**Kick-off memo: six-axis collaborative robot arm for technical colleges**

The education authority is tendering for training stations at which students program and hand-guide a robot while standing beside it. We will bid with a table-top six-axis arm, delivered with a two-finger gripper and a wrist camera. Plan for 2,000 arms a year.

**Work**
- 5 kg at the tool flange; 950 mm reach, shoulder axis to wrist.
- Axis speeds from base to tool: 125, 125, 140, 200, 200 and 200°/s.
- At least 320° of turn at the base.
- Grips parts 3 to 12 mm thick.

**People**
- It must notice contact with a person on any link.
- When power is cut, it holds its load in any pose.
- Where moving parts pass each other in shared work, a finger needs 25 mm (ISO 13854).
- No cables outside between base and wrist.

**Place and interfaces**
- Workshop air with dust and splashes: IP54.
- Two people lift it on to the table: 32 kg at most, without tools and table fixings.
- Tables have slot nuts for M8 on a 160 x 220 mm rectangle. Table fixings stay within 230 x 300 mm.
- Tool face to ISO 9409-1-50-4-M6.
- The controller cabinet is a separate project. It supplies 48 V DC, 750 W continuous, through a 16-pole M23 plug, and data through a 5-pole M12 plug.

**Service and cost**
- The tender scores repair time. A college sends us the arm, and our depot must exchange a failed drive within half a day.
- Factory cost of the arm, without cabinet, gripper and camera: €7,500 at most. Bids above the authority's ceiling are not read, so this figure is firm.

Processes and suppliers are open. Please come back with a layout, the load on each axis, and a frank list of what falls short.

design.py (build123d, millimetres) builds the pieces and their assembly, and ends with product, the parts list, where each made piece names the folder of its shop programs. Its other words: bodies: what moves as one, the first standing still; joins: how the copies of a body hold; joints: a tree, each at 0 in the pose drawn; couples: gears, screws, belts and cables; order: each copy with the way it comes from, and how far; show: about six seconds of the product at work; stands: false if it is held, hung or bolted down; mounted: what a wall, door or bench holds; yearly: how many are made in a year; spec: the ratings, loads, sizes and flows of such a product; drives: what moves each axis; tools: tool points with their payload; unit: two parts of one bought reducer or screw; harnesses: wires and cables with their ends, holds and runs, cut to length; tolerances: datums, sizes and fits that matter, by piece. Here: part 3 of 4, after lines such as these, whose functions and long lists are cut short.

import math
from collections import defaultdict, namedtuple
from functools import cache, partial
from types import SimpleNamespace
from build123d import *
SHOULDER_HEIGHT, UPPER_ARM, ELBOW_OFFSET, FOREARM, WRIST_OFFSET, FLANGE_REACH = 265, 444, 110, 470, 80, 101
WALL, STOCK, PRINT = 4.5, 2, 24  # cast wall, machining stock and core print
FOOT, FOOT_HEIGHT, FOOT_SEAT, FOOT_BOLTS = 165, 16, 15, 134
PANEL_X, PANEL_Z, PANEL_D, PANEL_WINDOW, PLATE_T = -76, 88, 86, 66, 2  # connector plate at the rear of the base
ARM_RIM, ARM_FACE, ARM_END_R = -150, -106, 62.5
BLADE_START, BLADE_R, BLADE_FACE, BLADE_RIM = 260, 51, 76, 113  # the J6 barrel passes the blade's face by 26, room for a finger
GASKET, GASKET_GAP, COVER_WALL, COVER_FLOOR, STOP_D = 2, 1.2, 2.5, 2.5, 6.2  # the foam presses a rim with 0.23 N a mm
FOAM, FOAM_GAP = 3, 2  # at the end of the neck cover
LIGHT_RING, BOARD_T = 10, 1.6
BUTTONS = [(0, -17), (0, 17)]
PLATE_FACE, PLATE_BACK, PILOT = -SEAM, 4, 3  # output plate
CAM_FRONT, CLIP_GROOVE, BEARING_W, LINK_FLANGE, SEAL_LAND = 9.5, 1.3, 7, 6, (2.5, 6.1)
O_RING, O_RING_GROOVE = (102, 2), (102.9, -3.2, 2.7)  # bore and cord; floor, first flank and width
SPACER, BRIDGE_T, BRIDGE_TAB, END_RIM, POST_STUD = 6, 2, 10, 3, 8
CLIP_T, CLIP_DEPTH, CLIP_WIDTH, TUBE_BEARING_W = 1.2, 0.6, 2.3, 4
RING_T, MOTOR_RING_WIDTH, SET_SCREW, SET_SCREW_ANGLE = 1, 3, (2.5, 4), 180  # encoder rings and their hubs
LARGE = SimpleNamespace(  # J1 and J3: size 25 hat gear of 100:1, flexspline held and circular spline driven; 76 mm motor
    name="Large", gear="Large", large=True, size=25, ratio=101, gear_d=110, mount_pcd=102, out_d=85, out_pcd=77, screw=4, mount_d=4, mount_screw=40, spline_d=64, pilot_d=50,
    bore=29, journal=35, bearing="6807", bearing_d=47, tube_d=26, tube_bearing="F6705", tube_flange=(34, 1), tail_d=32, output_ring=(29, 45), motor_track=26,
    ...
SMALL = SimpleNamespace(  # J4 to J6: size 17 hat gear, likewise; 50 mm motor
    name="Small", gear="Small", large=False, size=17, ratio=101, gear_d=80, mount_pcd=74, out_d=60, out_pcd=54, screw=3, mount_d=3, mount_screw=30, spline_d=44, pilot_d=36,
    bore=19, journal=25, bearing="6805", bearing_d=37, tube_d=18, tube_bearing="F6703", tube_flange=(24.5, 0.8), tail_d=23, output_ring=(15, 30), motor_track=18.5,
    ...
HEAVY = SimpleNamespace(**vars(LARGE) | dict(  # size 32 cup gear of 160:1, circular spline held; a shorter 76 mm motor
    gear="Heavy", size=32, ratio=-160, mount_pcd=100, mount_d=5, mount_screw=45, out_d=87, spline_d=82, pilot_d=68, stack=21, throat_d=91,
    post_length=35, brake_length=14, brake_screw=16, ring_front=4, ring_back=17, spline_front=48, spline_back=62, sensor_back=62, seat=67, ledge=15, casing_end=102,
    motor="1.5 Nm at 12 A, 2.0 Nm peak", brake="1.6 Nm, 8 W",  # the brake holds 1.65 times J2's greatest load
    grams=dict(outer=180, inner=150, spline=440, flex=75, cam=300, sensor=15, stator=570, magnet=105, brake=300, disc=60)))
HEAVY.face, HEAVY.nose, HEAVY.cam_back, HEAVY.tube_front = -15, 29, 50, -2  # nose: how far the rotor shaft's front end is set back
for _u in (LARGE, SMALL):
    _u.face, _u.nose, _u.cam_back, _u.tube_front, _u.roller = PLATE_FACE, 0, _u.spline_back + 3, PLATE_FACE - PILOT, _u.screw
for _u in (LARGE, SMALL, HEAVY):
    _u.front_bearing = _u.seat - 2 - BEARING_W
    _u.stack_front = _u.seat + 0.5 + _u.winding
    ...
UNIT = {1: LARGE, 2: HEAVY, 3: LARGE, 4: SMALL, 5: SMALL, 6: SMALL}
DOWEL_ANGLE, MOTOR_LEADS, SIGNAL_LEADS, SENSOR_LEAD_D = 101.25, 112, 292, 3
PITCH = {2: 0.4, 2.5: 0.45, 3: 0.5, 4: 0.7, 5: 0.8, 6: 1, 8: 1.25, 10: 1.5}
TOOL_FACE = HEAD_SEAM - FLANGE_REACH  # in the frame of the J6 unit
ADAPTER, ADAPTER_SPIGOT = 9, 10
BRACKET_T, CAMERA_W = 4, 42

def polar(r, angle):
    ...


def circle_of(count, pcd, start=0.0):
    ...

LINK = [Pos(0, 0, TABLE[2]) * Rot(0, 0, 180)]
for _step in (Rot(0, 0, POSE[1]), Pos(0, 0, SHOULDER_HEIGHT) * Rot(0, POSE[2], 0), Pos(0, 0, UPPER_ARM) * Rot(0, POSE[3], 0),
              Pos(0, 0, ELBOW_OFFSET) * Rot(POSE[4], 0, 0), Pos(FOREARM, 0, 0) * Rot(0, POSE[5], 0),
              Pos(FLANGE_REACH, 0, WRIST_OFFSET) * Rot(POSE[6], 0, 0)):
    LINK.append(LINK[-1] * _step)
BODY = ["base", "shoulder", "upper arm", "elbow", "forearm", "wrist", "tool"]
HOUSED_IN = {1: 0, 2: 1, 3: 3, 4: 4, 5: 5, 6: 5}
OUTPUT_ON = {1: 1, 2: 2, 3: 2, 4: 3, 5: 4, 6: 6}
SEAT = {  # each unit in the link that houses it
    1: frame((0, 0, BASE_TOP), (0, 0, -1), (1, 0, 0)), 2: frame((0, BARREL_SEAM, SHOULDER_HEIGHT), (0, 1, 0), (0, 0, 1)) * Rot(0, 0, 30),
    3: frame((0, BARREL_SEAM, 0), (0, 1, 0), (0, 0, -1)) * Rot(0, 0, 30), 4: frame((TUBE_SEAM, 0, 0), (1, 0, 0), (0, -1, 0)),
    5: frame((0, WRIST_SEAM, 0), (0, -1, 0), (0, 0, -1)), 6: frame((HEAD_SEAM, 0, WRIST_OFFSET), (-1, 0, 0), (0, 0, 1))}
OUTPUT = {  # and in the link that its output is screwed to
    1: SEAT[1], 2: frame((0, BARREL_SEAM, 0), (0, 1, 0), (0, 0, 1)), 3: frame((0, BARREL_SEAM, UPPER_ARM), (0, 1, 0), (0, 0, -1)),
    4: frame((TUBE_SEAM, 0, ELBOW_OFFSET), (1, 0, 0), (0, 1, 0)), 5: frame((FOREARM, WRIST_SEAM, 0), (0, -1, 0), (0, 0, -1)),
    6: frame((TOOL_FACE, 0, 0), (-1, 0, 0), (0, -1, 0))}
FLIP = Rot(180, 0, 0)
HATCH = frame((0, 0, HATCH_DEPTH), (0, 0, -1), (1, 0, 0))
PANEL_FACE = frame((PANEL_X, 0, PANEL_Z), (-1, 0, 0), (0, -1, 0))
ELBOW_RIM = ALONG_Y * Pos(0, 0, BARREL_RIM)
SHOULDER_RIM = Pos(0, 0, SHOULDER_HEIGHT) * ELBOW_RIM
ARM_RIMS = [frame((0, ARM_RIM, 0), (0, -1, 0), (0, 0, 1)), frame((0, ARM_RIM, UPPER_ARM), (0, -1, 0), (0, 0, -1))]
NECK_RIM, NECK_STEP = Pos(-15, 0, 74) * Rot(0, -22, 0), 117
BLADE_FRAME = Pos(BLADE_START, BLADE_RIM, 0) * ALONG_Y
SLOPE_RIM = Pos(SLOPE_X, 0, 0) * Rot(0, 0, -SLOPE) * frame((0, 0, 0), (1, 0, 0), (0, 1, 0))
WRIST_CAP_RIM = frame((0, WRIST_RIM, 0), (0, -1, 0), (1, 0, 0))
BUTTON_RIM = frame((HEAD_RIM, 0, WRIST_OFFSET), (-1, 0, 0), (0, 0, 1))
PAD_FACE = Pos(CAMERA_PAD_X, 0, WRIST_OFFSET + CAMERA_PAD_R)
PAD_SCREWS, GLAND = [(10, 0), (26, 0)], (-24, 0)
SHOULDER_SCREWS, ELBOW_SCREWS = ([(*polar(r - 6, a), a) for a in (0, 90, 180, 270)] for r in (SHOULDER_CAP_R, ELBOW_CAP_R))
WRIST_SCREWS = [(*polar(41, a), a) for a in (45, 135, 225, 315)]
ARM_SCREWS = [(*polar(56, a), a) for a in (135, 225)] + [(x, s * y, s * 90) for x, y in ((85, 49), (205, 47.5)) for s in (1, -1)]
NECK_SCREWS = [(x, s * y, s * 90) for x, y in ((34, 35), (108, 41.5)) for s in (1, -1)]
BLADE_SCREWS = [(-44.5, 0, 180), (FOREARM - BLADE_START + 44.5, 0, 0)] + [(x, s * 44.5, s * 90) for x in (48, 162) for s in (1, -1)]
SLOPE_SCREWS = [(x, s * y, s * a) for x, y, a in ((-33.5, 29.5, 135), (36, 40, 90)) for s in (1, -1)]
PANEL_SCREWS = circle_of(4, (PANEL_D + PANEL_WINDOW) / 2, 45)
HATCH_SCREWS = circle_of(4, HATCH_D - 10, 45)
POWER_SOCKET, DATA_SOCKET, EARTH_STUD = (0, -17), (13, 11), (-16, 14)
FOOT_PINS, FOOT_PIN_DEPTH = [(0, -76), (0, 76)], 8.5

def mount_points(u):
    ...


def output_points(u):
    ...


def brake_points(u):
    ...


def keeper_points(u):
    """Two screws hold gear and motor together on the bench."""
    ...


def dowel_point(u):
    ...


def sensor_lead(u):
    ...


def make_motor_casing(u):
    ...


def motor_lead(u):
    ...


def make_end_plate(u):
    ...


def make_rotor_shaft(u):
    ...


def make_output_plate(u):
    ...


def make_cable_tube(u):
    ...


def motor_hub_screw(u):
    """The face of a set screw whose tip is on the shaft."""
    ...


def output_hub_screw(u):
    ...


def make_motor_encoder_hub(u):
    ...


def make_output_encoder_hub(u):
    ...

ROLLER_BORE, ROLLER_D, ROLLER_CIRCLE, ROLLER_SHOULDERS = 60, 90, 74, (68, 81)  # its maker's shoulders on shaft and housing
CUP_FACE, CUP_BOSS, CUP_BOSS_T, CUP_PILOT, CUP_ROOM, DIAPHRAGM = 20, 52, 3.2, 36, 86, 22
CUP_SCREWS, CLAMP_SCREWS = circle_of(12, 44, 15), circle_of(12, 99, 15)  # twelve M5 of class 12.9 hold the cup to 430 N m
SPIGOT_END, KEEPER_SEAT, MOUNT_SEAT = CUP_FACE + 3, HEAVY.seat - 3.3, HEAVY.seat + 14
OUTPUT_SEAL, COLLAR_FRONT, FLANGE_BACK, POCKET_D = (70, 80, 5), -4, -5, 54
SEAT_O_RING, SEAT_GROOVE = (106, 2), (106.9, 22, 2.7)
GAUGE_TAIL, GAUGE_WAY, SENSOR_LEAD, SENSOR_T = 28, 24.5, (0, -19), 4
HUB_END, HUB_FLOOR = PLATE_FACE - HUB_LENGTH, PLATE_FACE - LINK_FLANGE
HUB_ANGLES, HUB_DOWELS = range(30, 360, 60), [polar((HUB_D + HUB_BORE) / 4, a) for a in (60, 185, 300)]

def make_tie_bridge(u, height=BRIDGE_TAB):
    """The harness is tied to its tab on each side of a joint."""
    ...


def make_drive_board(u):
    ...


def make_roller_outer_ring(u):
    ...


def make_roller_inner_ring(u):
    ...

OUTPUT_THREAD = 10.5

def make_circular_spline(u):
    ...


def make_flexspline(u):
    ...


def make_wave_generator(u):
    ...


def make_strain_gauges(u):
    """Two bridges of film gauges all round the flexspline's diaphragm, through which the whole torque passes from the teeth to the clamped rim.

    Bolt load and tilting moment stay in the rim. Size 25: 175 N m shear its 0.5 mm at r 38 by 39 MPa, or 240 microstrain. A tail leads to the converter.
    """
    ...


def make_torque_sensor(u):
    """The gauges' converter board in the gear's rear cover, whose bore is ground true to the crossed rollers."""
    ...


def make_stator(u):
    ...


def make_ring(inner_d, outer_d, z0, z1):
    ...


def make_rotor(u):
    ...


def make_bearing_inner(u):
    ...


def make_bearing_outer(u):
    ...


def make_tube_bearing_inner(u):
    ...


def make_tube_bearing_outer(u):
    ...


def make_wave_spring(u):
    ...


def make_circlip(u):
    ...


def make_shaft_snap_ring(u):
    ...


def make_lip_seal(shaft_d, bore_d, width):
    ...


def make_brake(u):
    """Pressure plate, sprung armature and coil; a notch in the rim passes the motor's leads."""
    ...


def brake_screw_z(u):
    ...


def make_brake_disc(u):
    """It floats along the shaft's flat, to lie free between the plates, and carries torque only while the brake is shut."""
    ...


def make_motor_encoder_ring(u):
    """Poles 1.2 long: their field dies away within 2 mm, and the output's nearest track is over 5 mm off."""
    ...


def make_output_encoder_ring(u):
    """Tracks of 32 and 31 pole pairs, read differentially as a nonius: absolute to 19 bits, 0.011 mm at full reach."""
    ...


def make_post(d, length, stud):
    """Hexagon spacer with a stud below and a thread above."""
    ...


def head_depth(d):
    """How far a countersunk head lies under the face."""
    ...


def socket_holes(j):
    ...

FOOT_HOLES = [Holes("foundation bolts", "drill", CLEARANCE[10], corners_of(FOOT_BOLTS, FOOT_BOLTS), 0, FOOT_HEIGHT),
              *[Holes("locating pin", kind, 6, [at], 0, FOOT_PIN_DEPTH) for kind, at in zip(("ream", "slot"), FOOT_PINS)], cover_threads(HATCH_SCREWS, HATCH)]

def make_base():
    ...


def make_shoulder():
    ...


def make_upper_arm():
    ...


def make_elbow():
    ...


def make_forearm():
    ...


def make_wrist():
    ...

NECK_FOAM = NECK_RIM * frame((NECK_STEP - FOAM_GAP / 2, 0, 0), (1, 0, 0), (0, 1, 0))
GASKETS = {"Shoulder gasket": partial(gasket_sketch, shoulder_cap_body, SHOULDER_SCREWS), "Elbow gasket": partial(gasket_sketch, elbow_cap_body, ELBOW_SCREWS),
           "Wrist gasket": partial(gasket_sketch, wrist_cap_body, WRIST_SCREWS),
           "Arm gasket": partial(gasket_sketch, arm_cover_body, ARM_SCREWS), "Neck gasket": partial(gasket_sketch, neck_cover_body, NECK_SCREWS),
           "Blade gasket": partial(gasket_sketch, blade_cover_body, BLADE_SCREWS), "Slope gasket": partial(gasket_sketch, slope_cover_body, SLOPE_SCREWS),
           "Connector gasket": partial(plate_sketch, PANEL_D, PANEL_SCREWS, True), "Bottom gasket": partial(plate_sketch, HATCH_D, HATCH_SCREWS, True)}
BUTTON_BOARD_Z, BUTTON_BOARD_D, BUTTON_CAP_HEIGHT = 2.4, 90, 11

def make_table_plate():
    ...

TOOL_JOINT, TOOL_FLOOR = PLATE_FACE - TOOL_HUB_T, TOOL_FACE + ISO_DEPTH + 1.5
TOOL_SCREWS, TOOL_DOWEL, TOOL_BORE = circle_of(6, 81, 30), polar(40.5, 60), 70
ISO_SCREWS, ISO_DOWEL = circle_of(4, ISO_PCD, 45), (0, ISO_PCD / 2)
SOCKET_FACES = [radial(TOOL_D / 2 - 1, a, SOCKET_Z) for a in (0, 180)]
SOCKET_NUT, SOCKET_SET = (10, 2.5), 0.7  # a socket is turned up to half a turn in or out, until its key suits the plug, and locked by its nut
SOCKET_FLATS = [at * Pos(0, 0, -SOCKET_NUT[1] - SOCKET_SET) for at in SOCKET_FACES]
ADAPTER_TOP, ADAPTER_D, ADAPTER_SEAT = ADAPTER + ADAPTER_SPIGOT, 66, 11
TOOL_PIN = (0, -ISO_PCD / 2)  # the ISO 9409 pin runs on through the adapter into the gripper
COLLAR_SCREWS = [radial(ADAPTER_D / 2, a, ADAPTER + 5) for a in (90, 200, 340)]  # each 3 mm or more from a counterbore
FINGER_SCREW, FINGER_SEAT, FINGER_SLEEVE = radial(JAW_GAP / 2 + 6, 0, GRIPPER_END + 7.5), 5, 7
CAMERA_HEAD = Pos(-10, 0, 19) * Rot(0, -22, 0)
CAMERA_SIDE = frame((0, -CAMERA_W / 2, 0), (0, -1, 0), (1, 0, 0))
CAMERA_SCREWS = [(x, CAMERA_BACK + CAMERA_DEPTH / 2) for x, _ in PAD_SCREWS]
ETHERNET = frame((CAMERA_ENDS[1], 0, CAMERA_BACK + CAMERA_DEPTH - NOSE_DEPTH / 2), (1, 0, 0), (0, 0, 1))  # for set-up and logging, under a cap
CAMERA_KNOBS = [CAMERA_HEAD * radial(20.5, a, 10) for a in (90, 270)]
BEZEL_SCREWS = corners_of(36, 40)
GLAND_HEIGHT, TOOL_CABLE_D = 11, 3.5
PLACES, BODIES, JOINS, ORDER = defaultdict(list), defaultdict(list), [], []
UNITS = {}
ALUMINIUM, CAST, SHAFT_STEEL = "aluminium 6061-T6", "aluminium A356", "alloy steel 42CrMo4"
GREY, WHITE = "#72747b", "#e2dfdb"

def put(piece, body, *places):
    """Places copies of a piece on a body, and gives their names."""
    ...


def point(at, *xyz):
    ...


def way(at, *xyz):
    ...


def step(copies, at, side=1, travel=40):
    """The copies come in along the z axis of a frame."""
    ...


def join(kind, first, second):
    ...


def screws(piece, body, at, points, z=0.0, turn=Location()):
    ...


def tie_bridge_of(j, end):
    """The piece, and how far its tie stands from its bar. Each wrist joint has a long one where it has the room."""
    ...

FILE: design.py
def build_unit(j):
    """One joint unit, built on the bench; the wave generator is pressed on by its hub, against the shaft's tail. With its two set screws loose it comes apart again in the reverse order.

    The output's dowel is pressed into the bare output plate or output shaft, on an anvil under its flange.
    Once the board is on, each encoder hub is slid up to a feeler gauge under its chip, and its set screw is tightened from the side, between the posts.
    """
    u, at, out = UNIT[j], LINK[HOUSED_IN[j]] * SEAT[j], LINK[OUTPUT_ON[j]] * OUTPUT[j]
    home, driven, kin = BODY[HOUSED_IN[j]], BODY[OUTPUT_ON[j]], LARGE if u.large else SMALL  # J2 shares the large unit's end plate, encoders and board
    fixed = lambda piece, z=0.0, of=u.name: put(f"{of} {piece}", home, at * Pos(0, 0, z))
    spins = lambda piece, z=0.0, of=u.name: put(f"{of} {piece}", f"J{j} rotor", at * Pos(0, 0, z))
    turns = lambda piece, z=0.0, of=u.name: put(f"{of} {piece}", driven, out * Pos(0, 0, z))
    own_fixed, own_spins, own_turns = (partial(place, of=u.gear) for place in (fixed, spins, turns))
    casing, stator, shaft, rotor = own_fixed("motor casing"), own_fixed("stator"), own_spins("rotor shaft"), own_spins("rotor")
    front, rear = (spins("bearing inner ring", z) + fixed("bearing outer ring", z) for z in (u.front_bearing, u.rear_bearing))
    cam, pipe, seal = own_spins("wave generator"), own_turns("cable tube"), turns("shaft seal", u.nose + PLATE_BACK - 2)
    circlip = step(spins("retaining ring", u.nose + CAM_FRONT - CLIP_T), at, -1)
    if u is HEAVY:
        rollers = own_fixed("roller bearing outer ring", u.ring_front) + own_turns("roller bearing inner ring", u.ring_front)
        housing, clamp, seam_seal = own_fixed("bearing housing"), own_fixed("clamp ring"), own_fixed("seam seal", COLLAR_FRONT)
        journal, holder, sensor, output = own_turns("output shaft"), own_turns("seal holder"), own_turns("torque sensor"), own_turns("flexspline")
        dowel = screws("Dowel 4x12", driven, out, [dowel_point(u)], u.face - 5.5)
        gear_joins = [("glue", journal + holder, pipe), ("glue", sensor, journal), ("press", seal, holder), ("press", dowel + rollers[1:], journal), ("press", seam_seal, clamp)]
        ORDER.append({"group": f"J{j} output shaft", "steps": [{"put": journal}, step(dowel, at, -1)]})
        output_steps = [
            {"put": housing}, step(rollers, at, -1), step(clamp, at, -1), step(screws("Countersunk screw M4x12", home, at, CLAMP_SCREWS, head_depth(4), FLIP), at, -1),
            step(seam_seal, at, -1), step([f"@J{j} output shaft"], at, -1, 50), step(own_turns("clamp plate"), at), step(output + own_turns("strain gauges"), at, 1, 60),
            step(screws("Screw M5x16", driven, out, CUP_SCREWS, CUP_FACE + CUP_BOSS_T), at, 1, 70), step(own_fixed("circular spline"), at),
            step(pipe, at, 1, 80), step(holder, at, 1, 130), step(seal, at, 1, 130), step(sensor, at, -1)]
        gear_steps = [step(cam, at, -1, 50), circlip, step([f"@J{j} output"], at, -1, 150), step(screws("Screw M3x25", home, at, keeper_points(u), KEEPER_SEAT), at, 1, 110),
                      step(own_fixed("seat O-ring", SEAT_GROOVE[1] - SEAT_GROOVE[2] / 2), at, -1, 50)]
    else:
        rollers = fixed("roller bearing outer ring") + turns("roller bearing inner ring")
        keepers = step(screws(f"Screw M3x{30 if u.large else 22}", home, at, keeper_points(u), u.ring_front, FLIP), at, -1, 60)
        sensor, flex, spline = fixed("torque sensor"), fixed("flexspline") + fixed("strain gauges"), turns("circular spline")
        dowel, output = screws(f"Dowel {u.screw}x16", driven, out, [dowel_point(u)], PLATE_BACK - 9.5), spline
        plate, sensor_bush = turns("output plate"), screws(f"{u.name} sensor lead bush", home, at, [sensor_lead(u)], u.sensor_back)
        gear_joins = [("glue", plate, pipe), ("press", seal + dowel, plate), ("glue", sensor_bush, casing)]
        output_steps = [{"put": plate}, step(dowel, at), step(seal, at), step(pipe, at)]
        gear_steps = [step(sensor_bush, at, -1), step(sensor + flex + rollers + spline + cam, at, -1, 60), keepers, circlip, step([f"@J{j} output"], at, -1, 150)]
    end_plate, brake, board, lift = fixed("end plate", u.casing_end - kin.casing_end), own_fixed("brake"), fixed("drive board", u.board), u.board - kin.board
    motor_bush = screws(f"{u.name} motor lead bush", home, at, [motor_lead(u)], u.rear_bearing)
    motor_hub, output_hub = spins("motor encoder hub", lift), put(f"{u.name} output encoder hub", driven, at * Pos(0, 0, lift))
    motor_ring, output_ring = spins("motor encoder ring", lift), turns("output encoder ring", lift)
    steady = spins("tube bearing outer ring", u.tube_seat) + turns("tube bearing inner ring", u.tube_seat)
    set_screw = lambda body, face: step(put("Set screw M{}x{}".format(*SET_SCREW), body, at * face), at * face, 1, 15)
    posts = [at * Rot(0, 0, a) * Pos(u.post_pcd / 2, 0, 0) for a in (45, 225, 135, 315)]
    on_posts = lambda piece, z, some: put(piece, home, *[p * Pos(0, 0, z) for p in some])
    small_screw = f"Screw M{u.post}x6"
    bridge = put(tie_bridge_of(j, "rear")[0], home, at * Rot(0, 0, 45) * Pos(0, 0, u.bridge))
    for kind, first, second in (("glue", stator, casing), ("glue", rotor, shaft), ("press", front[:1] + rear[:1] + cam, shaft), ("glue", motor_bush, end_plate),
                                ("glue", motor_ring, motor_hub), ("glue", steady[:1], motor_hub), ("glue", output_ring, output_hub), *gear_joins):
        join(kind, first, second)
    ORDER.extend([
        {"group": f"J{j} rotor", "steps": [{"put": shaft}, step(rotor, at, 1, 90), step(rear, at, 1, 50)]},
        {"group": f"J{j} output", "steps": output_steps},
        {"group": f"J{j} motor encoder", "steps": [{"put": motor_hub}, step(steady, at), step(motor_ring, at), set_screw(f"J{j} rotor", motor_hub_screw(u))]},
        {"group": f"J{j} output encoder", "steps": [{"put": output_hub}, step(output_ring, at), set_screw(driven, output_hub_screw(u))]},
        {"group": f"J{j} unit", "steps": [
            {"put": casing}, step(front, at, -1), step(fixed("bore snap ring", u.front_bearing - CLIP_T), at, -1), step(stator, at, 1, 60),
            step([f"@J{j} rotor"], at, 1, 110), step(spins("shaft snap ring", u.front_bearing - CLIP_T), at, -1, 50),
            step(fixed("wave spring", u.rear_bearing + BEARING_W), at), step(end_plate, at, 1, 50), step(motor_bush, at),
            step(on_posts(f"{u.gear} board post", u.casing_end + END_RIM, posts), at, 1, 50), step(brake + own_spins("brake disc"), at, 1, 50),
            step(screws(f"Screw M{u.post}x{u.brake_screw}", home, at, brake_points(u), brake_screw_z(u)), at, 1, 50),
            *gear_steps, step([f"@J{j} motor encoder"], at), step([f"@J{j} output encoder"], at), step(board, at),
            step(on_posts(f"{u.name} bridge spacer", u.board + BOARD_T, posts[:2]), at), step(on_posts(small_screw, u.board + BOARD_T, posts[2:]), at),
            step(bridge, at), step(on_posts(small_screw, u.bridge + BRIDGE_T, posts[:2]), at)]}])
    UNITS[j] = SimpleNamespace(u=u, at=at, out=out, home=home, driven=driven, stator=stator[0], rotor=rotor[0], cam=cam[0], spline=output[0],
                               sensor=sensor[0], brake=brake[0], board=board[0], bridge=bridge[0])

def mount_unit(j, link):
    """The unit goes into its link from the seam, then its screws and the seam's seal; J2 brings its seal with it."""
    k, u = UNITS[j], UNIT[j]
    piece, enter = f"Screw M{u.mount_d}x{u.mount_screw}", step([f"@J{j} unit"], k.at, -1, 170)
    if u is HEAVY:
        k.mounting = screws(piece, k.home, k.at, mount_points(u), MOUNT_SEAT)
        return [enter, step(k.mounting, k.at, 1, 130)]
    seal = put(f"{u.gear} seam seal", k.home, k.at * Pos(0, 0, 0.6))
    join("press", seal, link)
    k.seal = seal[0]
    return [enter, step(screws(piece, k.home, k.at, mount_points(u), u.ring_front, FLIP), k.at, -1, 70), step(seal, k.at, -1)]


def bolt_output(j, floor=HUB_FLOOR, length=20):
    """Sixteen screws into the gear's output; two of them hold a tie bridge."""
    k, u = UNITS[j], UNIT[j]
    points, piece = output_points(u), f"Screw M{u.screw}x{length}"
    plain = screws(piece, k.driven, k.out, [p for n, p in enumerate(points) if n % 8], floor, FLIP)
    bridge = put(tie_bridge_of(j, "front")[0], k.driven, k.out * Pos(0, 0, floor) * FLIP)
    k.out_bridge, k.floor = bridge[0], floor
    k.last_screws = screws(piece, k.driven, k.out, points[::8], floor - BRIDGE_T, FLIP)
    return [step(plain, k.out, -1, 24), step(bridge, k.out, -1, 20), step(k.last_screws, k.out, -1, 24)]


def fit_hub(j):
    """The dowels are pressed into the bare hub, before it is screwed to the joint."""
    k = UNITS[j]
    piece, length = ("Heavy hub", 16) if k.u is HEAVY else ("Link hub", 20)
    hub, dowels = put(piece, k.driven, k.out), screws("Dowel 5x12", k.driven, k.out, HUB_DOWELS, HUB_END - 5)
    join("press", dowels, hub)
    ORDER.append({"group": f"J{j} hub", "steps": [{"put": hub}, step(dowels, k.out, -1)]})
    o_ring = put("Hub O-ring", k.driven, k.out * Pos(0, 0, O_RING_GROOVE[1] - O_RING_GROOVE[2] / 2))
    return [step([f"@J{j} hub"], k.out, -1), *bolt_output(j, k.u.face - LINK_FLANGE, length), step(o_ring, k.out, -1)]


def lock_hub(j):
    faces = [LINK[OUTPUT_ON[j]] * holes.at * Pos(0, 0, -head_depth(6)) for holes in socket_holes(j)]
    return [step(put("Countersunk screw M6x16", UNITS[j].driven, at), at, 1, 20) for at in faces]


def stick(gasket, link, at, on=None):
    """A self-adhesive gasket on a link's rim, or on another copy; it is drawn at its free thickness."""
    copy = put(gasket, BODY[link], at * Pos(0, 0, (GASKET_GAP - GASKET) / 4))
    join("glue", copy, [on or f"{BODY[link].capitalize()}-1"])
    return step(copy, at)


def close(cover, gasket, link, rim, points, screw="Screw M3x10", floor=COVER_FLOOR, on=None):
    at, body = LINK[link] * rim, BODY[link]
    stops = [step(screws("Stop washer", body, at, points), at)] if cover.endswith("plate") else []
    return [stick(gasket, link, at, on), *stops, step(put(cover, body, at * Pos(0, 0, GASKET_GAP)), at),
            step(screws(screw, body, at, points, GASKET_GAP + floor), at, 1, 30)]


table = put("Table plate", "base", Location())
base, shoulder, upper_arm, elbow, forearm, wrist = (put(body.capitalize(), body, at) for body, at in zip(BODY[:6], LINK))
for _j in UNIT:
    build_unit(_j)
tool_hub, tool_flange = (put(piece, "tool", UNITS[6].out) for piece in ("Tool hub", "Tool flange"))

TOOL = UNITS[6].out * Pos(0, 0, TOOL_FACE) * FLIP
PANEL_BACK = LINK[0] * PANEL_FACE * Pos(0, 0, GASKET_GAP)
PANEL_FRONT = PANEL_BACK * Pos(0, 0, PLATE_T)
NUT_M4, EARTH_RING = 3.2, 0.8
_gasket, _stops, _plate, _plate_screws = close("Connector plate", "Connector gasket", 0, PANEL_FACE, PANEL_SCREWS, "Button screw M3x8", PLATE_T)
ORDER += [
    {"group": "connectors", "steps": [
        {"put": _plate["put"]}, step(screws("Power socket", "base", PANEL_FRONT, [POWER_SOCKET]), PANEL_FRONT),
        step(screws("Power socket nut", "base", PANEL_BACK, [POWER_SOCKET], -3), PANEL_FRONT, -1),
        step(screws("Data socket", "base", PANEL_FRONT, [DATA_SOCKET]), PANEL_FRONT),
        step(screws("Data socket nut", "base", PANEL_BACK, [DATA_SOCKET], -3), PANEL_FRONT, -1),
        step(screws("Screw M4x10", "base", PANEL_FRONT, [EARTH_STUD]), PANEL_FRONT),
        *[step(screws("Nut M4", "base", PANEL_BACK, [EARTH_STUD], -z), PANEL_FRONT, -1) for z in (NUT_M4, 2 * NUT_M4 + EARTH_RING)]]},
    {"group": "pedestal", "steps": [
        {"put": base}, *mount_unit(1, base), *fit_hub(1), _gasket, _stops, step(["@connectors"], PANEL_FRONT), _plate_screws,
        *close("Bottom plate", "Bottom gasket", 0, HATCH, HATCH_SCREWS, "Button screw M3x8", PLATE_T)]},
    {"group": "elbow", "steps": [{"put": elbow}, *mount_unit(3, elbow), *fit_hub(3)]},
    {"group": "forearm", "steps": [{"put": forearm}, *mount_unit(4, forearm)]},
    {"group": "wrist", "steps": [{"put": wrist}, *mount_unit(6, wrist), *mount_unit(5, wrist)]},
    {"put": table}, step(_pins := screws("Dowel 6x12", "base", LINK[0], FOOT_PINS, -7), LINK[0]), step(["@pedestal"], LINK[0]),
    step(screws("Washer M10", "base", LINK[0], FOOT_HOLES[0].points, FOOT_SEAT), LINK[0]),
    step(screws("Screw M10x35", "base", LINK[0], FOOT_HOLES[0].points, FOOT_SEAT + 2), LINK[0], 1, 50),
    step(shoulder, UNITS[1].out, -1), *lock_hub(1), *mount_unit(2, shoulder), *fit_hub(2),
    step(upper_arm, UNITS[2].out, -1), *lock_hub(2), step(["@elbow"], UNITS[3].out), *lock_hub(3),
    step(["@forearm"], UNITS[4].out), *bolt_output(4), step(["@wrist"], UNITS[5].out), *bolt_output(5),
    {"group": "tool hub", "steps": [{"put": tool_hub}, step(_pin := screws("Dowel 3x8", "tool", UNITS[6].out, [TOOL_DOWEL], TOOL_JOINT - 4), UNITS[6].out, -1)]},
    step(["@tool hub"], UNITS[6].out, -1), *bolt_output(6, TOOL_JOINT, 16),
    *[{"group": f"socket {n}", "steps": [{"put": put("Tool socket", "tool", UNITS[6].out * face)}, step(put("Tool socket nut", "tool", UNITS[6].out * flat * Rot(0, 0, 30)), UNITS[6].out * flat, -1)]}
      for n, (face, flat) in enumerate(zip(SOCKET_FACES, SOCKET_FLATS), 1)],
    {"group": "tool flange", "steps": [{"put": tool_flange}, step(_tool_pin := screws("Dowel 6x30", "tool", TOOL, [TOOL_PIN], -6), TOOL),
                                       *[step([f"@socket {n}"], UNITS[6].out * at) for n, at in enumerate(SOCKET_FACES, 1)]]},
    step(["@tool flange"], UNITS[6].out, -1), step(screws("Screw M4x12", "tool", UNITS[6].out, TOOL_SCREWS, TOOL_JOINT - 8, FLIP), UNITS[6].out, -1),
    *close("Shoulder cap", "Shoulder gasket", 1, SHOULDER_RIM, SHOULDER_SCREWS), *close("Elbow cap", "Elbow gasket", 3, ELBOW_RIM, ELBOW_SCREWS),
    *[s for rim in ARM_RIMS for s in close("Arm cover", "Arm gasket", 2, rim, ARM_SCREWS)],
    step(_foam := put("Neck foam", "elbow", LINK[3] * NECK_FOAM * Pos(0, 0, -FOAM / 2)), LINK[3] * NECK_RIM, 1, 60),
    *close("Neck cover", "Neck gasket", 3, NECK_RIM, NECK_SCREWS), *close("Slope cover", "Slope gasket", 4, SLOPE_RIM, SLOPE_SCREWS),
    *close("Blade cover", "Blade gasket", 4, BLADE_FRAME, BLADE_SCREWS), *close("Wrist cap", "Wrist gasket", 5, WRIST_CAP_RIM, WRIST_SCREWS)]
join("glue", _foam, elbow)
join("press", _pins, table)
join("press", _pin, tool_hub)
join("press", _tool_pin, tool_flange)

RING_AT = LINK[5] * BUTTON_RIM * Pos(0, 0, GASKET_GAP)
JAWS = {"left jaw": TOOL * Rot(0, 0, 180), "right jaw": TOOL}
SPARE_SOCKET, GRIPPER_PLUG = UNITS[6].out * SOCKET_FACES[0], UNITS[6].out * SOCKET_FACES[1] * Rot(0, 0, 180)
CAMERA = LINK[5] * PAD_FACE
_camera = (put("Camera", "wrist", CAMERA) + put("Camera bezel", "wrist", CAMERA * CAMERA_HEAD) + put("Camera lens", "wrist", CAMERA * CAMERA_HEAD)
           + put("Camera knob", "wrist", *[CAMERA * at for at in CAMERA_KNOBS]) + put("Camera socket cap", "wrist", CAMERA * ETHERNET)
           + screws("Camera bezel screw", "wrist", CAMERA * CAMERA_HEAD, BEZEL_SCREWS, 24))
_gasket, _cap, _cap_screws = close("Button cap", "Wrist gasket", 5, BUTTON_RIM * Pos(0, 0, GASKET_GAP + LIGHT_RING), WRIST_SCREWS, "Screw M3x20", on="Light ring-1")
_buttons = screws("Button", "wrist", RING_AT, BUTTONS, BUTTON_BOARD_Z + BOARD_T)
join("press", _buttons, _cap["put"])  # the beads are stretched 3% over the collars
ORDER += [
    step(screws("Camera gland", "wrist", CAMERA, [GLAND]), CAMERA), step(put("Camera bracket", "wrist", CAMERA), CAMERA),
    step(screws("Button screw M4x10", "wrist", CAMERA, PAD_SCREWS, BRACKET_T), CAMERA), step(_camera, CAMERA),
    step(screws("Button screw M4x10", "wrist", CAMERA * CAMERA_SIDE, CAMERA_SCREWS, BRACKET_T), CAMERA * CAMERA_SIDE),
    stick("Wrist gasket", 5, LINK[5] * BUTTON_RIM), step(put("Light ring", "wrist", RING_AT), RING_AT),
    step(put("Button board", "wrist", RING_AT * Pos(0, 0, BUTTON_BOARD_Z)), RING_AT),
    step(screws("Cap spacer", "wrist", RING_AT, WRIST_SCREWS, BUTTON_BOARD_Z + BOARD_T), RING_AT),
    {"group": "button cap", "steps": [{"put": _cap["put"]}, step(_buttons, RING_AT, -1)]}, _gasket, step(["@button cap"], RING_AT), _cap_screws,
    step(put("Gripper adapter", "tool", TOOL), TOOL), step(screws("Screw M6x20", "tool", TOOL, ISO_SCREWS, ADAPTER_SEAT), TOOL),
    step(put("Gripper body", "tool", TOOL) + put("Gripper light", "tool", TOOL) + put("Gripper face guard", "tool", *JAWS.values())
         + put("Gripper side guard", "tool", *JAWS.values()) + put("Gripper pinion", "pinion", TOOL) + [put(f"Gripper {jaw}", jaw, at)[0] for jaw, at in JAWS.items()], TOOL),
    *[step(put("Screw M4x12", "tool", TOOL * at * Pos(0, 0, 5)), TOOL * at) for at in COLLAR_SCREWS],
    *[step(put("Finger", jaw, at), at) for jaw, at in JAWS.items()],
    *[step(put(piece, jaw, at * FINGER_SCREW * Pos(0, 0, FINGER_SEAT + lift)), at * FINGER_SCREW)
      for jaw, at in JAWS.items() for piece, lift in (("Finger sleeve", -FINGER_SEAT), ("Washer M5", 0), ("Screw M5x12", 1))],
    step(put("Tool socket cap", "tool", SPARE_SOCKET), SPARE_SOCKET), step(put("Tool plug", "tool", GRIPPER_PLUG), GRIPPER_PLUG)]


# ================================================================ wiring
# Three rails of 48 V come from the controller's cabinet through the M23 socket, and pass from board to board:
#   +48V   14 A breaker that carries 25 A for 2 s, braking resistor, first stop contactor: the bridges. J2 and J3 lifting at full speed take 16 A
#   WRIST  +48V behind a 4 A slow fuse on J3's board: the thinner wires and the bridges of J4 to J6
#   SAFE   1 A fuse, second stop contactor: gate drivers and brakes, which have no other feed
#   AUX    2 A fuse, on through a stop, and from the cabinet's battery without mains: controllers, encoders, and the tool's 24 V
#   GND    returns all three, 17 A at most and 7 A from the wrist
# Contacts of 5 A up to J3: four on +48V take 3.5 A each (4 in the lift), six on GND 2.8 (3.2). Of 3 A beyond it: two on +48V take 2 A each, four on GND 1.8.
# A stop slows the arm by its motors, then opens SAFE, and +48V 0.2 s later. The brakes shut in 20 ms; the gate drivers run on their store for 100 ms.
# Either contactor alone takes the torque away; each board reads both rails and its brake, and shuts the brake if they disagree.
# To free a person, an axis is chosen on the pendant and its three-position enabling switch is held, which closes SAFE, from the battery if need be.
# With +48V the motor then carries the weight. Without it the board shorts the motor's windings before it lifts the brake: the level arm with 5 kg
# then sinks at 12 degrees a second (0.22 m/s) at most. A transistor in series keeps the brake shut unless the gate drivers have their supply.
# At each joint: motor and thermistor on J3 (12 A large, 2.3 A small), brake on J4, torque sensor on J5; chips under the board read both encoder rings.
# The drives' RS-485 bus runs from the M12 socket to its terminator on the button board. That board has the keys and lamps, makes 24 V 2 A,
# switches the gripper, and gives the camera and the spare tool socket a bus of their own.
WRIST_TRUNK = ["BUS_A", "BUS_B", "AUX", "SAFE", *["GND"] * 4, *["+48V"] * 2]  # by pin
TRUNK = WRIST_TRUNK + ["+48V"] * 2 + ["GND"] * 2
FUSED_PINS = {9: 15, 10: 16}  # where a large board's J1 socket gives WRIST for those pins of +48V
AUX_AMPS, SAFE_AMPS = 2, 1
TOOL_PINS, GRIPPER_PINS = ["+24V", "TOOL_A", "GND", "TOOL_B"], ["+24V", "OPEN", "GND", "CLOSE"]  # M8 pins 1 to 4
FLANGE_PINS, M8_COLOURS = TOOL_PINS + GRIPPER_PINS, ["brown", "white", "blue", "black"]
SENSOR_PINS = [("+3V3", "red"), ("GND", "black"), ("TORQUE_A", "white"), ("TORQUE_B", "green")]
HARNESSES = []


def harness(name, after, ends, runs, **more):
    HARNESSES.append({"name": name, "after": after, "ends": ends, "runs": runs, **more})


def on_board(j, ref, **more):
    return {"board": UNITS[j].board, "ref": ref, **more}


def on_piece(copy, by, at, xyz, out, **more):
    return {"on": copy, "by": by, "at": point(at, *xyz), "out": way(at, *out), **more}


def solder_cups(copy, at, count, pcd):
    return on_piece(copy, "solder", at, (0, 0, -9), (0, 0, -1), pins={str(n + 1): point(at, *p, -9) for n, p in enumerate(circle_of(count, pcd))})


def motor_pins(u):
    """The large motor has two leads to a phase."""
    return ["W", "V", "V", "U", "W", "NTC", "GND", "U"] if u.large else ["NTC", "U", "V", "W", "GND"]


def unit_leads(j):
    """Motor, brake and torque sensor come with leads, which pass the notches of the board. The cup gear's sensor turns, so its lead goes with the trunk."""
    k, u = UNITS[j], UNIT[j]
    large, rim = u.large, u.board_d / 2 - 3
    phases = {net: (f"AWG20 {colour}", 6) if large else (f"AWG24 {colour}", 2.3) for net, colour in zip("UVW", ("brown", "black", "grey"))}
    for name, copy, start, ref, length, lead, cores in [
            ("motor", k.stator, (*motor_lead(u), u.stack_front + u.stack + u.winding), "J3", {"Large": 117, "Heavy": 108, "Small": 90}[u.gear],
             [(*motor_lead(u), u.brake_back - 2), (*polar(rim, MOTOR_LEADS), u.board + 2), (*polar(rim - 1, MOTOR_LEADS - 10), u.board + (28 if large else 21))],
             [(net, *phases.get(net, ("AWG28 white", 0.001))) for net in motor_pins(u)]),
            ("brake", k.brake, (*polar(u.brake_d / 2 - 1.5, SIGNAL_LEADS + 6), u.brake_back), "J4", 53 if large else 50,
             [(*polar(rim - 1, SIGNAL_LEADS + 6), u.board), (*polar(rim - 5, SIGNAL_LEADS + 6), u.board + 15)],
             [(net, f"AWG28 {colour}", 0.17 if large else 0.1) for net, colour in (("BRAKE", "red"), ("GND", "blue"))]),
            ("torque sensor", k.sensor, (*sensor_lead(u), u.sensor_back), "J5", 127 if large else 107,
             [(*sensor_lead(u), u.end_back), (*polar(rim + 1, SIGNAL_LEADS + 2), u.board), (*polar(rim - 2, SIGNAL_LEADS - 8), u.board + 17)],
             [(net, f"AWG28 {colour}", 0.02) for net, colour in SENSOR_PINS])][:2 if u is HEAVY else 3]:
        socket = on_board(j, ref, fitted_in_place=name != "brake", **({"amps": 6.5} if large and name == "motor" else {}))
        harness(f"J{j} {name}", k.bridge, {"unit": on_piece(copy, "lead", k.at, start, (0, 0, 1)), "board": socket},
                [{"via": ["unit", length, *[point(k.at, *p) for p in lead], "board"], "cover": "twisted" if name == "brake" or u is HEAVY else "shrink"}],
                wires=[[net, f"unit.{n}", f"board.{n}", f"{wire} PTFE", amps] for n, (net, wire, amps) in enumerate(cores, 1)])


def tie_places(j):
    k = UNITS[j]
    return k.u.bridge + tie_bridge_of(j, "rear")[1], k.floor - tie_bridge_of(j, "front")[1]


def ties(j):
    """The trunk is tied on the axis at both ends of a joint's tube, and twists between the ties, which stand 150 to 181 apart.

    It is tied with the joint in the middle of its range (J3 at -70 degrees, the others at 0), so it twists 1200 degrees a metre at most; its stiffest wire bears 2500.
    """
    k = UNITS[j]
    return {f"{end}{j}": {"tie": bridge, "at": point(k.at, 0, 0, z), "along": way(k.at, 0, 0, 1)} for end, bridge, z in zip(("rear", "front"), (k.bridge, k.out_bridge), tie_places(j))}


def through(j, end):
    """From a board's J2 socket over to the axis, and down the tube."""
    k, u, (rear, front) = UNITS[j], UNIT[j], tie_places(j)
    loop, height, slack = (58, 30, 15) if u.large else (45, 25, 11)
    return [end, loop, point(k.at, u.plug_r / 2, 0, u.board + height), f"rear{j}", round(rear - front) + slack, f"front{j}"]


def round_edge(j):
    """Past a board's rim and over to its J1 socket."""
    k, u = UNITS[j], UNIT[j]
    r = u.board_d / 2 + 5.5
    return [point(k.at, -r, 0, u.board - 6), point(k.at, -r - 1, 0, u.board + 12), point(k.at, -(r + u.plug_r) / 2, 0, u.board + (30 if u.large else 20))]


def taped(copy, at, xyz, along):
    return {"by": "tape", "on": copy, "at": point(at, *xyz), "along": way(at, *along)}


def bus_pair(start, end, pins, nets=("BUS_A", "BUS_B")):
    """Two fine-stranded wires like the supply's, twisted together with a lay of 20. No jacket or screen binds them, for none would bear the joints' twist;
    each bears 3950 degrees a metre, and the castings screen them."""
    return [[net, f"{start}.{a}", f"{end}.{b}", f"AWG26 {colour} PTFE flex, twisted pair", 0.05] for net, (a, b), colour in zip(nets, pins, ("white", "blue"))]


def trunk(nets, amps, power="in", bus=("in", 1, 2), fused=False):
    """Loose supply wires, one to a contact, and the bus's twisted pair. The returns carry AUX and SAFE as well."""
    size = "AWG20" if nets is TRUNK else "AWG22"
    kinds = {"+48V": (f"{size} red", amps), "GND": (f"{size} black", amps + AUX_AMPS + SAFE_AMPS), "AUX": ("AWG24 orange", AUX_AMPS), "SAFE": ("AWG26 yellow", SAFE_AMPS)}
    moved = FUSED_PINS if fused else {}
    return [[f"WRIST>{net}" if n in moved else net, f"{power}.{moved.get(n, n)}", f"out.{n}", f"{kinds[net][0]} PTFE flex", round(kinds[net][1] / nets.count(net), 2)]
            for n, net in enumerate(nets, 1) if net in kinds] + bus_pair(bus[0], "out", zip(bus[1:], (1, 2)))


def tool_cable(start, end, nets, amps):
    return [{"kind": "4x0.14 screened sensor cable" if "TOOL_A" in nets else "4x0.14 sensor cable", "d": TOOL_CABLE_D, "from": start, "to": end,
             "cores": [[net, str(n), str(n), colour, amps if n % 2 else 0.05] for n, (net, colour) in enumerate(zip(nets, M8_COLOURS), 1)]}]


for _j in UNIT:
    unit_leads(_j)
harness("Base", "Nut M4-1",
        {"power": solder_cups("Power socket-1", PANEL_FRONT * Pos(*POWER_SOCKET), 16, 14), "data": solder_cups("Data socket-1", PANEL_FRONT * Pos(*DATA_SOCKET), 5, 5),
         "earth": on_piece("Screw M4x10-1", "ring M4", PANEL_BACK, (*EARTH_STUD, -NUT_M4), (0, -1, 0), row=way(PANEL_BACK, 0, 0, -1)), "out": on_board(1, "J1", after="@connectors")},
        [["power", 30, "fork", 68, *round_edge(1)[1:], "out"], ["data", 60, point(LINK[0], -54, -10, 85), "fork"], ["earth", 50, "fork"]],
        holds={"fork": {"at": point(LINK[0], -52, 0, 52), "along": [0, 0, -1]}},
        wires=trunk(TRUNK, 14, "power", ("data", 2, 4)) + [["PE", "power.1", "earth.1", "1 mm2 green-yellow"]])
harness("J1 to J2", UNITS[1].last_screws[0], {"in": on_board(1, "J2"), "out": on_board(2, "J1", after=UNITS[2].mounting[0])},
        [[*through(1, "in"), 84, point(LINK[1], 0, 3, 197), point(LINK[1], -8, 22, 202), "clip", 70, *round_edge(2)[1:], "out"]],
        holds=ties(1) | {"clip": taped(shoulder[0], UNITS[2].at, (-53.5, 0, HEAVY.brake_back), (0, 0, 1))}, wires=trunk(TRUNK, 14))
harness("J2 to J3", "@elbow",
        {"in": on_board(2, "J2"), "out": on_board(3, "J2"), "torque": on_board(2, "J5"),
         "sensor": on_piece(UNITS[2].sensor, "lead", UNITS[2].out, (*SENSOR_LEAD, HEAVY.tube_front - SENSOR_T), (0, 0, -1))},
        [[*through(2, "in"), 140, point(LINK[2], 0, -125, 40), "low", 80, "middle", 115, "high"], [*through(3, "out"), 150, point(LINK[2], 0, -120, UPPER_ARM - 40), "high"],
         {"via": ["sensor", 62, point(UNITS[2].out, 0, -11, -42), "front2"], "cover": "twisted"},
         {"via": ["rear2", 70, point(UNITS[2].at, 0, -16, HEAVY.board + 29), "torque"], "cover": "twisted"}],
        holds=ties(2) | ties(3) | {name: taped(upper_arm[0], LINK[2], (0, ARM_FACE - WALL - 3.2, z), (0, 0, 1)) for name, z in (("low", 127), ("middle", 205), ("high", 317))},
        wires=trunk(TRUNK, 14) + [[net, f"sensor.{n}", f"torque.{n}", f"AWG28 {colour} PTFE flex", 0.02] for n, (net, colour) in enumerate(SENSOR_PINS, 1)])
harness("J3 to J4", UNITS[4].last_screws[0], {"in": on_board(3, "J1"), "out": on_board(4, "J2")},
        [[*through(4, "out"), 78, point(LINK[3], 54, 18, 102), "neck", 109, *round_edge(3), "in"]],
        holds=ties(4) | {"neck": taped(elbow[0], LINK[3], (39, 43.5, 72), (0.6, 0, 0.8))}, wires=trunk(WRIST_TRUNK, 4, fused=True))
harness("J4 to J5", UNITS[5].last_screws[0], {"in": on_board(4, "J1"), "out": on_board(5, "J2")},
        [[*through(5, "out"), 140, point(LINK[4], FOREARM - 16, 98, 0), "blade", 156, point(LINK[4], 300, 83, 0), "in"]],
        holds=ties(5) | {"blade": taped(forearm[0], LINK[4], (345, BLADE_FACE + WALL + 2.3, 0), (1, 0, 0))}, wires=trunk(WRIST_TRUNK, 4))
harness("J5 to J6", UNITS[6].seal, {"in": on_board(5, "J1", after=UNITS[5].seal), "out": on_board(6, "J1", keyed="red housing and a label")},
        [["in", 56, *round_edge(5)[:0:-1], "clip", 103, point(LINK[5], -8, -18, 42), *round_edge(6), "out"]],
        holds={"clip": taped(wrist[0], LINK[5], (0, -38, 42.3), (0, 1, 0))}, wires=trunk(WRIST_TRUNK, 4))
harness("Buttons", "Light ring-1", {"in": on_board(6, "J2"), "out": {"board": "Button board-1", "ref": "J1"}}, [["in", 95, point(UNITS[6].at, 20, 24, 130), "out"]],
        wires=[["AUX", "in.3", "out.1", "AWG24 orange PTFE flex", 1.2], ["GND", "in.5", "out.2", "AWG24 black PTFE flex", 1.2], *bus_pair("in", "out", ((1, 3), (2, 4)))])
harness("Tool sockets", "@socket 2",
        {"in": {"board": "Button board-1", "ref": "J2", "fitted_in_place": True},
         **{f"socket{n}": solder_cups(f"Tool socket-{n}", UNITS[6].out * at, 4, 3.5) for n, at in enumerate(SOCKET_FACES, 1)}},
        [["in", 95, point(UNITS[6].at, -22, 18, 133), point(UNITS[6].at, -4, 14, 149), *through(6, "in")[3:]],
         *[["front6", 55, point(UNITS[6].out, x, 0, -21), f"socket{n}"] for n, x in ((1, 8), (2, -8))]],
        holds=ties(6),
        wires=[[net, f"in.{n + 1}", f"socket{n // 4 + 1}.{n % 4 + 1}", f"AWG26 {M8_COLOURS[n % 4]} PTFE flex", 0.01 if n % 2 else 0.5 if n > 3 else 1.3]
               for n, net in enumerate(FLANGE_PINS) if not net.startswith("TOOL")] + bus_pair("in", "socket1", ((2, 2), (4, 4)), TOOL_PINS[1::2]))
harness("Camera lead", "Camera-1",
        {"unit": on_piece("Camera-1", "lead", CAMERA, (*GLAND, 15.5), (0, 0, -1)), "board": {"board": "Button board-1", "ref": "J3", "fitted_in_place": True}},
        [["unit", 12.5, "gland", 133, point(UNITS[6].at, 37, -3, 85), point(UNITS[6].at, 37, 8, 115), point(UNITS[6].at, 30, -8, 122), "board"]],
        holds={"gland": {"by": "Camera gland-1", "at": point(CAMERA, *GLAND, 3), "along": way(CAMERA, 0, 0, 1)}}, cables=tool_cable("unit", "board", TOOL_PINS, 0.2))
harness("Gripper lead", "Tool plug-1",
        {"plug": on_piece("Tool socket-2", "M8 4", GRIPPER_PLUG, (16, 0, 13.5), (1, 0, 0), drawn="Tool plug-1"),
         "unit": on_piece("Gripper body-1", "lead", TOOL, (-49, 0, ADAPTER + 24), (-1, 0, -1))},
        [["plug", 43, "unit"]], cables=tool_cable("plug", "unit", GRIPPER_PINS, 0.5))


# ================================================================ what each piece is
def made(name, material, finish):
    return {name: {"folder": name.lower().replace(" ", "_"), "material": material, "finish": finish}}


def bought(name, what, material, finish, grams, threads=()):
    return {name: {"bought": what, "material": material, "finish": finish, "grams": grams, **({"threads": list(threads)} if threads else {})}}


def thread(male, d, z0, z1, xy=(0, 0), at=Location(), pitch=None):
    return {"male": male, "d": d, "pitch": pitch or PITCH[d], "from": point(at, *xy, z0), "to": point(at, *xy, z1)}


def hat_gear_pieces(u):
    g, gear = u.grams, f"strain wave reducer, hat type, high-torque series, size {u.size}, 100:1, with crossed roller bearing and torque sensor"
    tapped = [thread(False, u.screw, PLATE_BACK, PLATE_BACK + OUTPUT_THREAD, p) for p in output_points(u)]
    pieces = {}
    for name, *rest in [
            ("roller bearing outer ring", gear, "steel", "steel", g["outer"]), ("roller bearing inner ring", gear, "steel", "steel", g["inner"]),
            ("circular spline", gear, "steel", "blackened steel", g["spline"], tapped), ("flexspline", gear, "steel", "steel", g["flex"]),
            ("wave generator", gear, "steel", "steel", g["cam"]), ("strain gauges", gear, "steel", "copper", 1), ("torque sensor", gear, "steel", "blackened steel", g["sensor"]),
            ("seam seal", f"rotary shaft lip seal {u.out_d} x {u.gear_d} x 7", "rubber NBR", "black rubber", 35 if u.large else 20)]:
        pieces |= bought(f"{u.gear} {name}", *rest)
    return pieces


def cup_gear_pieces(u):
    g, gear = u.grams, f"strain wave reducer, bare component set, cup type with large bore, size {u.size}, {-u.ratio}:1, {u.gear_d} across, gauged flexspline"
    bearing = f"sealed crossed roller bearing CRBH 6013 UU, {ROLLER_BORE} x {ROLLER_D} x {u.ring_back - u.ring_front}"
    pieces = {f"{u.gear} seat O-ring": {"bought": "ORING {}x{}".format(*SEAT_O_RING)}}
    for name, *rest in [
            ("roller bearing outer ring", bearing, "steel", "steel", g["outer"]), ("roller bearing inner ring", bearing, "steel", "steel", g["inner"]),
            ("circular spline", gear, "steel", "blackened steel", g["spline"]), ("flexspline", gear, "steel", "steel", g["flex"]),
            ("wave generator", gear, "steel", "steel", g["cam"]), ("strain gauges", gear, "steel", "copper", 1),
            ("torque sensor", "strain gauge converter, two channels, 3.3 V, potted", "PA6", "black plastic", g["sensor"]),
            ("seam seal", "rotary shaft lip seal {} x {} x {}".format(*OUTPUT_SEAL), "rubber NBR", "black rubber", 8)]:
        pieces |= bought(f"{u.gear} {name}", *rest)
    for name, *rest in [("bearing housing", ALUMINIUM, "aluminium"), ("seal holder", ALUMINIUM, "aluminium"), ("clamp ring", "steel C45", "zinc steel"),
                        ("output shaft", SHAFT_STEEL, "zinc steel"), ("clamp plate", SHAFT_STEEL, "blackened steel")]:
        pieces |= made(f"{u.gear} {name}", *rest)
    return pieces


def motor_pieces(u):
    """Those that go with the motor's length."""
    g, motor, brake = u.grams, f"frameless servo motor {u.stator_d} x {u.stack} with thermistor, 48 V, {u.motor}", f"spring-applied holding brake 48 V, {u.brake}"
    pieces = made(f"{u.gear} motor casing", ALUMINIUM, "aluminium") | made(f"{u.gear} cable tube", ALUMINIUM, "aluminium") | made(f"{u.gear} rotor shaft", SHAFT_STEEL, "steel")
    for name, *rest in [
            ("stator", motor, "steel", "copper", g["stator"]), ("rotor", motor, "steel", "blackened steel", g["magnet"]),
            ("brake", brake, "steel", "zinc steel", g["brake"]), ("brake disc", brake, "steel", "blackened steel", g["disc"]),  # it slips before the gear skips a tooth
            ("board post", f"hexagon spacer M{u.post} x {u.post_length}, male-female", "steel", "zinc steel", 6 if u.large else 4,
             [thread(True, u.post, 0, -POST_STUD), thread(False, u.post, u.post_length, u.post_length - 9)])]:
        pieces |= bought(f"{u.gear} {name}", *rest)
    return pieces


def unit_pieces(u):
    large = u.large
    bearing = f"sealed ball bearing {u.bearing}-2RS, {u.journal} x {u.bearing_d} x {BEARING_W}"
    steady = f"flanged shielded ball bearing {u.tube_bearing}-ZZ, {u.tube_d - 1} x {u.tail_d} x {TUBE_BEARING_W}"
    pieces = hat_gear_pieces(u) | motor_pieces(u)
    for name in ("end plate", "output plate", "motor encoder hub", "output encoder hub"):
        pieces |= made(f"{u.name} {name}", ALUMINIUM, "aluminium")
    pieces |= made(f"{u.name} tie bridge", "stainless steel 304", "stainless steel") | made(f"{u.name} drive board", "FR4", "green plastic")
    for name, *rest in [
            ("bearing inner ring", bearing, "steel", "steel", 11 if large else 8), ("bearing outer ring", bearing, "steel", "steel", 18 if large else 14),
            ("tube bearing inner ring", steady, "steel", "steel", 3 if large else 2), ("tube bearing outer ring", steady, "steel", "steel", 4 if large else 2),
            ("wave spring", f"wave spring washer for a {u.bearing_d} mm bearing, 3 mm free height", "spring steel", "blackened steel", 1),
            ("retaining ring", f"light retaining ring (circlip) for a {u.drive_d} mm shaft", "spring steel", "blackened steel", 2),
            ("shaft snap ring", f"flat wire snap ring (circlip) for a {u.journal} mm shaft", "spring steel", "blackened steel", 2),
            ("bore snap ring", f"flat wire snap ring (circlip) for a {u.bearing_d} mm bore", "spring steel", "blackened steel", 3),
            ("shaft seal", f"rotary shaft lip seal {u.nose_d} x {u.nose_d + 10} x 4", "rubber NBR", "black rubber", 3),
            ("motor encoder ring", f"multipole magnetic encoder ring, 1.2 mm poles, {2 * u.motor_track - MOTOR_RING_WIDTH:g} bore", "steel", "brown plastic", 3 if large else 2),
            ("output encoder ring", "absolute magnetic nonius encoder ring, {} x {}".format(*u.output_ring), "steel", "brown plastic", 6 if large else 3),
            ("motor lead bush", f"silicone insulating sleeve, {u.lead_d} outside", "silicone", "white plastic", 0.05),
            ("sensor lead bush", f"silicone insulating sleeve, {SENSOR_LEAD_D} outside", "silicone", "white plastic", 0.01),
            ("bridge spacer", f"hexagon spacer M{u.post} x {SPACER}, male-female", "steel", "zinc steel", 1,
             [thread(True, u.post, 0, -6), thread(False, u.post, SPACER, SPACER - 4.5)])]:
        pieces |= bought(f"{u.name} {name}", *rest)
    for name in ("retaining ring", "shaft snap ring", "bore snap ring"):
        pieces[f"{u.name} {name}"]["flexible"] = True
    return pieces


GRIPPER_UNIT = "electric parallel gripper, servo motor with rack and pinion, 24 V 0.5 A, 140 N of both jaws together, 6 mm a jaw"
CAMERA_UNIT = "smart camera with lens, light, RS-485 and Ethernet, 24 V 5 W"
PIECES = unit_pieces(LARGE) | unit_pieces(SMALL) | cup_gear_pieces(HEAVY) | motor_pieces(HEAVY) | made("Long tie bridge", "stainless steel 304", "stainless steel")
for _names, _material, _finish in [
        (("Base", "Shoulder", "Upper arm", "Elbow"), CAST, f"{GREY} paint"), (("Forearm", "Wrist"), CAST, f"{WHITE} paint"),
        (("Shoulder cap", "Elbow cap", "Arm cover", "Neck cover"), "PC-ABS", f"{GREY} plastic"), (("Blade cover", "Slope cover", "Wrist cap", "Button cap"), "PC-ABS", f"{WHITE} plastic"),
        (("Light ring",), "PC", "#a9adb3 plastic"), (("Button",), "silicone", "#c9cbce plastic"), (GASKETS, "foam", "#4c4e52 rubber"),
        (("Table plate", "Link hub", "Heavy hub", "Tool hub", "Tool flange", "Gripper adapter"), ALUMINIUM, "aluminium"),
        (("Connector plate", "Bottom plate"), "aluminium 5052-H32", "aluminium"), (("Camera bracket",), "aluminium 5052-H32", "black paint"),
        (("Neck foam",), "foam", f"{GREY} rubber"), (("Button board",), "FR4", "green plastic"), (("Finger",), "PA12", "#8b8987 plastic")]:
    for _name in _names:
        PIECES |= made(_name, _material, _finish)

for _row in [
        ("Gripper body", GRIPPER_UNIT, "PA6", "#1b2545 plastic", 550), ("Gripper light", GRIPPER_UNIT, "PC", "#c4c8d4 plastic", 4),
        ("Gripper face guard", GRIPPER_UNIT, "PA6", "#c6c6c6 plastic", 6), ("Gripper side guard", GRIPPER_UNIT, "PA6", "#c6c6c6 plastic", 3),
        ("Gripper pinion", GRIPPER_UNIT, "steel", "steel", 50), *[(f"Gripper {jaw}", GRIPPER_UNIT, "steel", "steel", 28, [thread(False, 5, 0, -6, at=FINGER_SCREW)]) for jaw in JAWS],
        ("Camera", CAMERA_UNIT, "aluminium", "black paint", 230,
         [*[thread(False, 4, 0, -8, p, CAMERA_SIDE) for p in CAMERA_SCREWS], *[thread(False, 2, 20, 15, p, CAMERA_HEAD) for p in BEZEL_SCREWS],
          *[thread(False, 12, 0, 2, at=at, pitch=0.5) for at in CAMERA_KNOBS], thread(False, 12, 20, 14, at=CAMERA_HEAD, pitch=0.5), thread(False, 12, 0, -6, at=ETHERNET, pitch=1)]),
        ("Camera bezel", CAMERA_UNIT, "aluminium", "#bcbfd0 paint", 30), ("Camera lens", CAMERA_UNIT, "glass", "#20292c plastic", 10, [thread(True, 12, 20, 15, pitch=0.5)]),
        ("Camera knob", CAMERA_UNIT, "aluminium", "#bcbfd0 paint", 1.5, [thread(True, 12, 0, 2, pitch=0.5)]),
        ("Camera socket cap", CAMERA_UNIT, "PA6", "black plastic", 1, [thread(True, 12, 0, -6, pitch=1)]),
        ("Camera bezel screw", CAMERA_UNIT, "steel", "blackened steel", 0.3, [thread(True, 2, 0, -8)]),
        ("Camera gland", "cable gland M8 x 1.25 with its O-ring, for 3 to 5 mm", "brass", "nickel", 6, [thread(True, 8, 0, -6)]),
        ("Finger sleeve", f"round spacer 5.3 x {FINGER_SLEEVE} x {FINGER_SEAT}", "steel", "zinc steel", 0.6),
        ("Tool socket cap", "M8 sealing cap", "PA6", "black plastic", 0.5, [thread(False, 8, 3, 7, pitch=1)]),
        ("Power socket", "M23 panel socket with its O-ring, 16 poles, 8 A", "brass", "nickel", 55, [thread(True, 20, 0, -9, pitch=1.5)]),  # the threads for the controller's plugs are drawn plain
        ("Power socket nut", "lock nut M20 x 1.5", "brass", "nickel", 5, [thread(False, 20, 0, 3, pitch=1.5)]),
        ("Data socket", "M12 panel socket with its O-ring, 5 poles, 4 A", "brass", "nickel", 18, [thread(True, 16, 0, -9, pitch=1.5)]),
        ("Data socket nut", "lock nut M16 x 1.5", "brass", "nickel", 3, [thread(False, 16, 0, 3, pitch=1.5)]),
        ("Stop washer", "spacer washer 3.2 x 6 x 1.2", "stainless steel", "stainless steel", 0.2),
        ("Cap spacer", "round spacer 3.2 x 6 x 6", "brass", "nickel", 1),
        ("Tool socket nut", "thin lock nut M8, 10 across flats", "brass", "nickel", 1, [thread(False, 8, 0, SOCKET_NUT[1])]),
        ("Tool socket", "M8 screw-in socket, alignable, 4 poles, 4 A", "brass", "nickel", 5, [thread(True, 8, 0, -9), thread(True, 8, 3, 7, pitch=1)]),
        ("Tool plug", "angled M8 plug, 4 poles", "TPU", "black plastic", 6, [thread(False, 8, 3, 7, pitch=1)])]:
    PIECES |= bought(*_row)
STANDARDS = {"Screw": "ISO4762", "Button screw": "ISO7380", "Countersunk screw": "ISO10642", "Dowel": "ISO2338", "Washer": "ISO7089", "Set screw": "ISO4026", "Nut": "ISO4032"}
PIECES["Hub O-ring"] = {"bought": "ORING {}x{}".format(*O_RING)}
for _name in PLACES.keys() - PIECES.keys():
    _kind, _, _size = _name.rpartition(" ")
    PIECES[_name] = {"bought": f"{STANDARDS[_kind]} {_size}"}
PIECES["Countersunk screw M6x16"]["finish"] = f"{GREY} paint"


def copies(piece, shape):
    return [place * shape for place in PLACES[piece]]


if __name__ == "__main__":
    assembly = Compound(children=[
        *copies("Table plate", make_table_plate()),  # Table plate
        *copies("Base", make_base()),  # Base
        *copies("Shoulder", make_shoulder()),  # Shoulder
        *copies("Upper arm", make_upper_arm()),  # Upper arm
        *copies("Elbow", make_elbow()),  # Elbow
        *copies("Forearm", make_forearm()),  # Forearm
        *copies("Wrist", make_wrist()),  # Wrist
        *copies("Large motor casing", make_motor_casing(LARGE)),  # Large motor casing
        *copies("Large stator", make_stator(LARGE)),  # Large stator
        *copies("Large rotor shaft", make_rotor_shaft(LARGE)),  # Large rotor shaft
        *copies("Large rotor", make_rotor(LARGE)),  # Large rotor
        *copies("Large bearing inner ring", make_bearing_inner(LARGE)),  # Large bearing inner ring
        *copies("Large bearing outer ring", make_bearing_outer(LARGE)),  # Large bearing outer ring
        *copies("Large torque sensor", make_torque_sensor(LARGE)),  # Large torque sensor
        *copies("Large flexspline", make_flexspline(LARGE)),  # Large flexspline
        *copies("Large strain gauges", make_strain_gauges(LARGE)),  # Large strain gauges
        *copies("Large roller bearing outer ring", make_roller_outer_ring(LARGE)),  # Large roller bearing outer ring
        *copies("Large circular spline", make_circular_spline(LARGE)),  # Large circular spline
        *copies("Large roller bearing inner ring", make_roller_inner_ring(LARGE)),  # Large roller bearing inner ring
        *copies("Large wave generator", make_wave_generator(LARGE)),  # Large wave generator
        *copies("Large output plate", make_output_plate(LARGE)),  # Large output plate
        *copies("Large cable tube", make_cable_tube(LARGE)),  # Large cable tube
        *copies("Large shaft seal", make_lip_seal(LARGE.nose_d, LARGE.nose_d + 10, 4)),  # Large shaft seal
        *copies("Large end plate", make_end_plate(LARGE)),  # Large end plate
        *copies("Large brake", make_brake(LARGE)),  # Large brake
        *copies("Large drive board", make_drive_board(LARGE)),  # Large drive board
        *copies("Large motor lead bush", make_ring(LARGE.lead_d - 0.6, LARGE.lead_d - 0.04, 0, LARGE.end_back - LARGE.rear_bearing)),  # Large motor lead bush
        *copies("Large sensor lead bush", make_ring(SENSOR_LEAD_D - 0.4, SENSOR_LEAD_D - 0.04, 0, LARGE.seat - LARGE.sensor_back)),  # Large sensor lead bush
        *copies("Large motor encoder ring", make_motor_encoder_ring(LARGE)),  # Large motor encoder ring
        *copies("Large output encoder ring", make_output_encoder_ring(LARGE)),  # Large output encoder ring
        *copies("Large motor encoder hub", make_motor_encoder_hub(LARGE)),  # Large motor encoder hub
        *copies("Large output encoder hub", make_output_encoder_hub(LARGE)),  # Large output encoder hub
        *copies("Large tube bearing inner ring", make_tube_bearing_inner(LARGE)),  # Large tube bearing inner ring
        *copies("Large tube bearing outer ring", make_tube_bearing_outer(LARGE)),  # Large tube bearing outer ring
        *copies("Large tie bridge", make_tie_bridge(LARGE)),  # Large tie bridge
        *copies("Large wave spring", make_wave_spring(LARGE)),  # Large wave spring
        *copies("Large board post", make_post(LARGE.post, LARGE.post_length, POST_STUD)),  # Large board post
        *copies("Large brake disc", make_brake_disc(LARGE)),  # Large brake disc
        *copies("Large retaining ring", make_circlip(LARGE)),  # Large retaining ring
        *copies("Large shaft snap ring", make_shaft_snap_ring(LARGE)),  # Large shaft snap ring
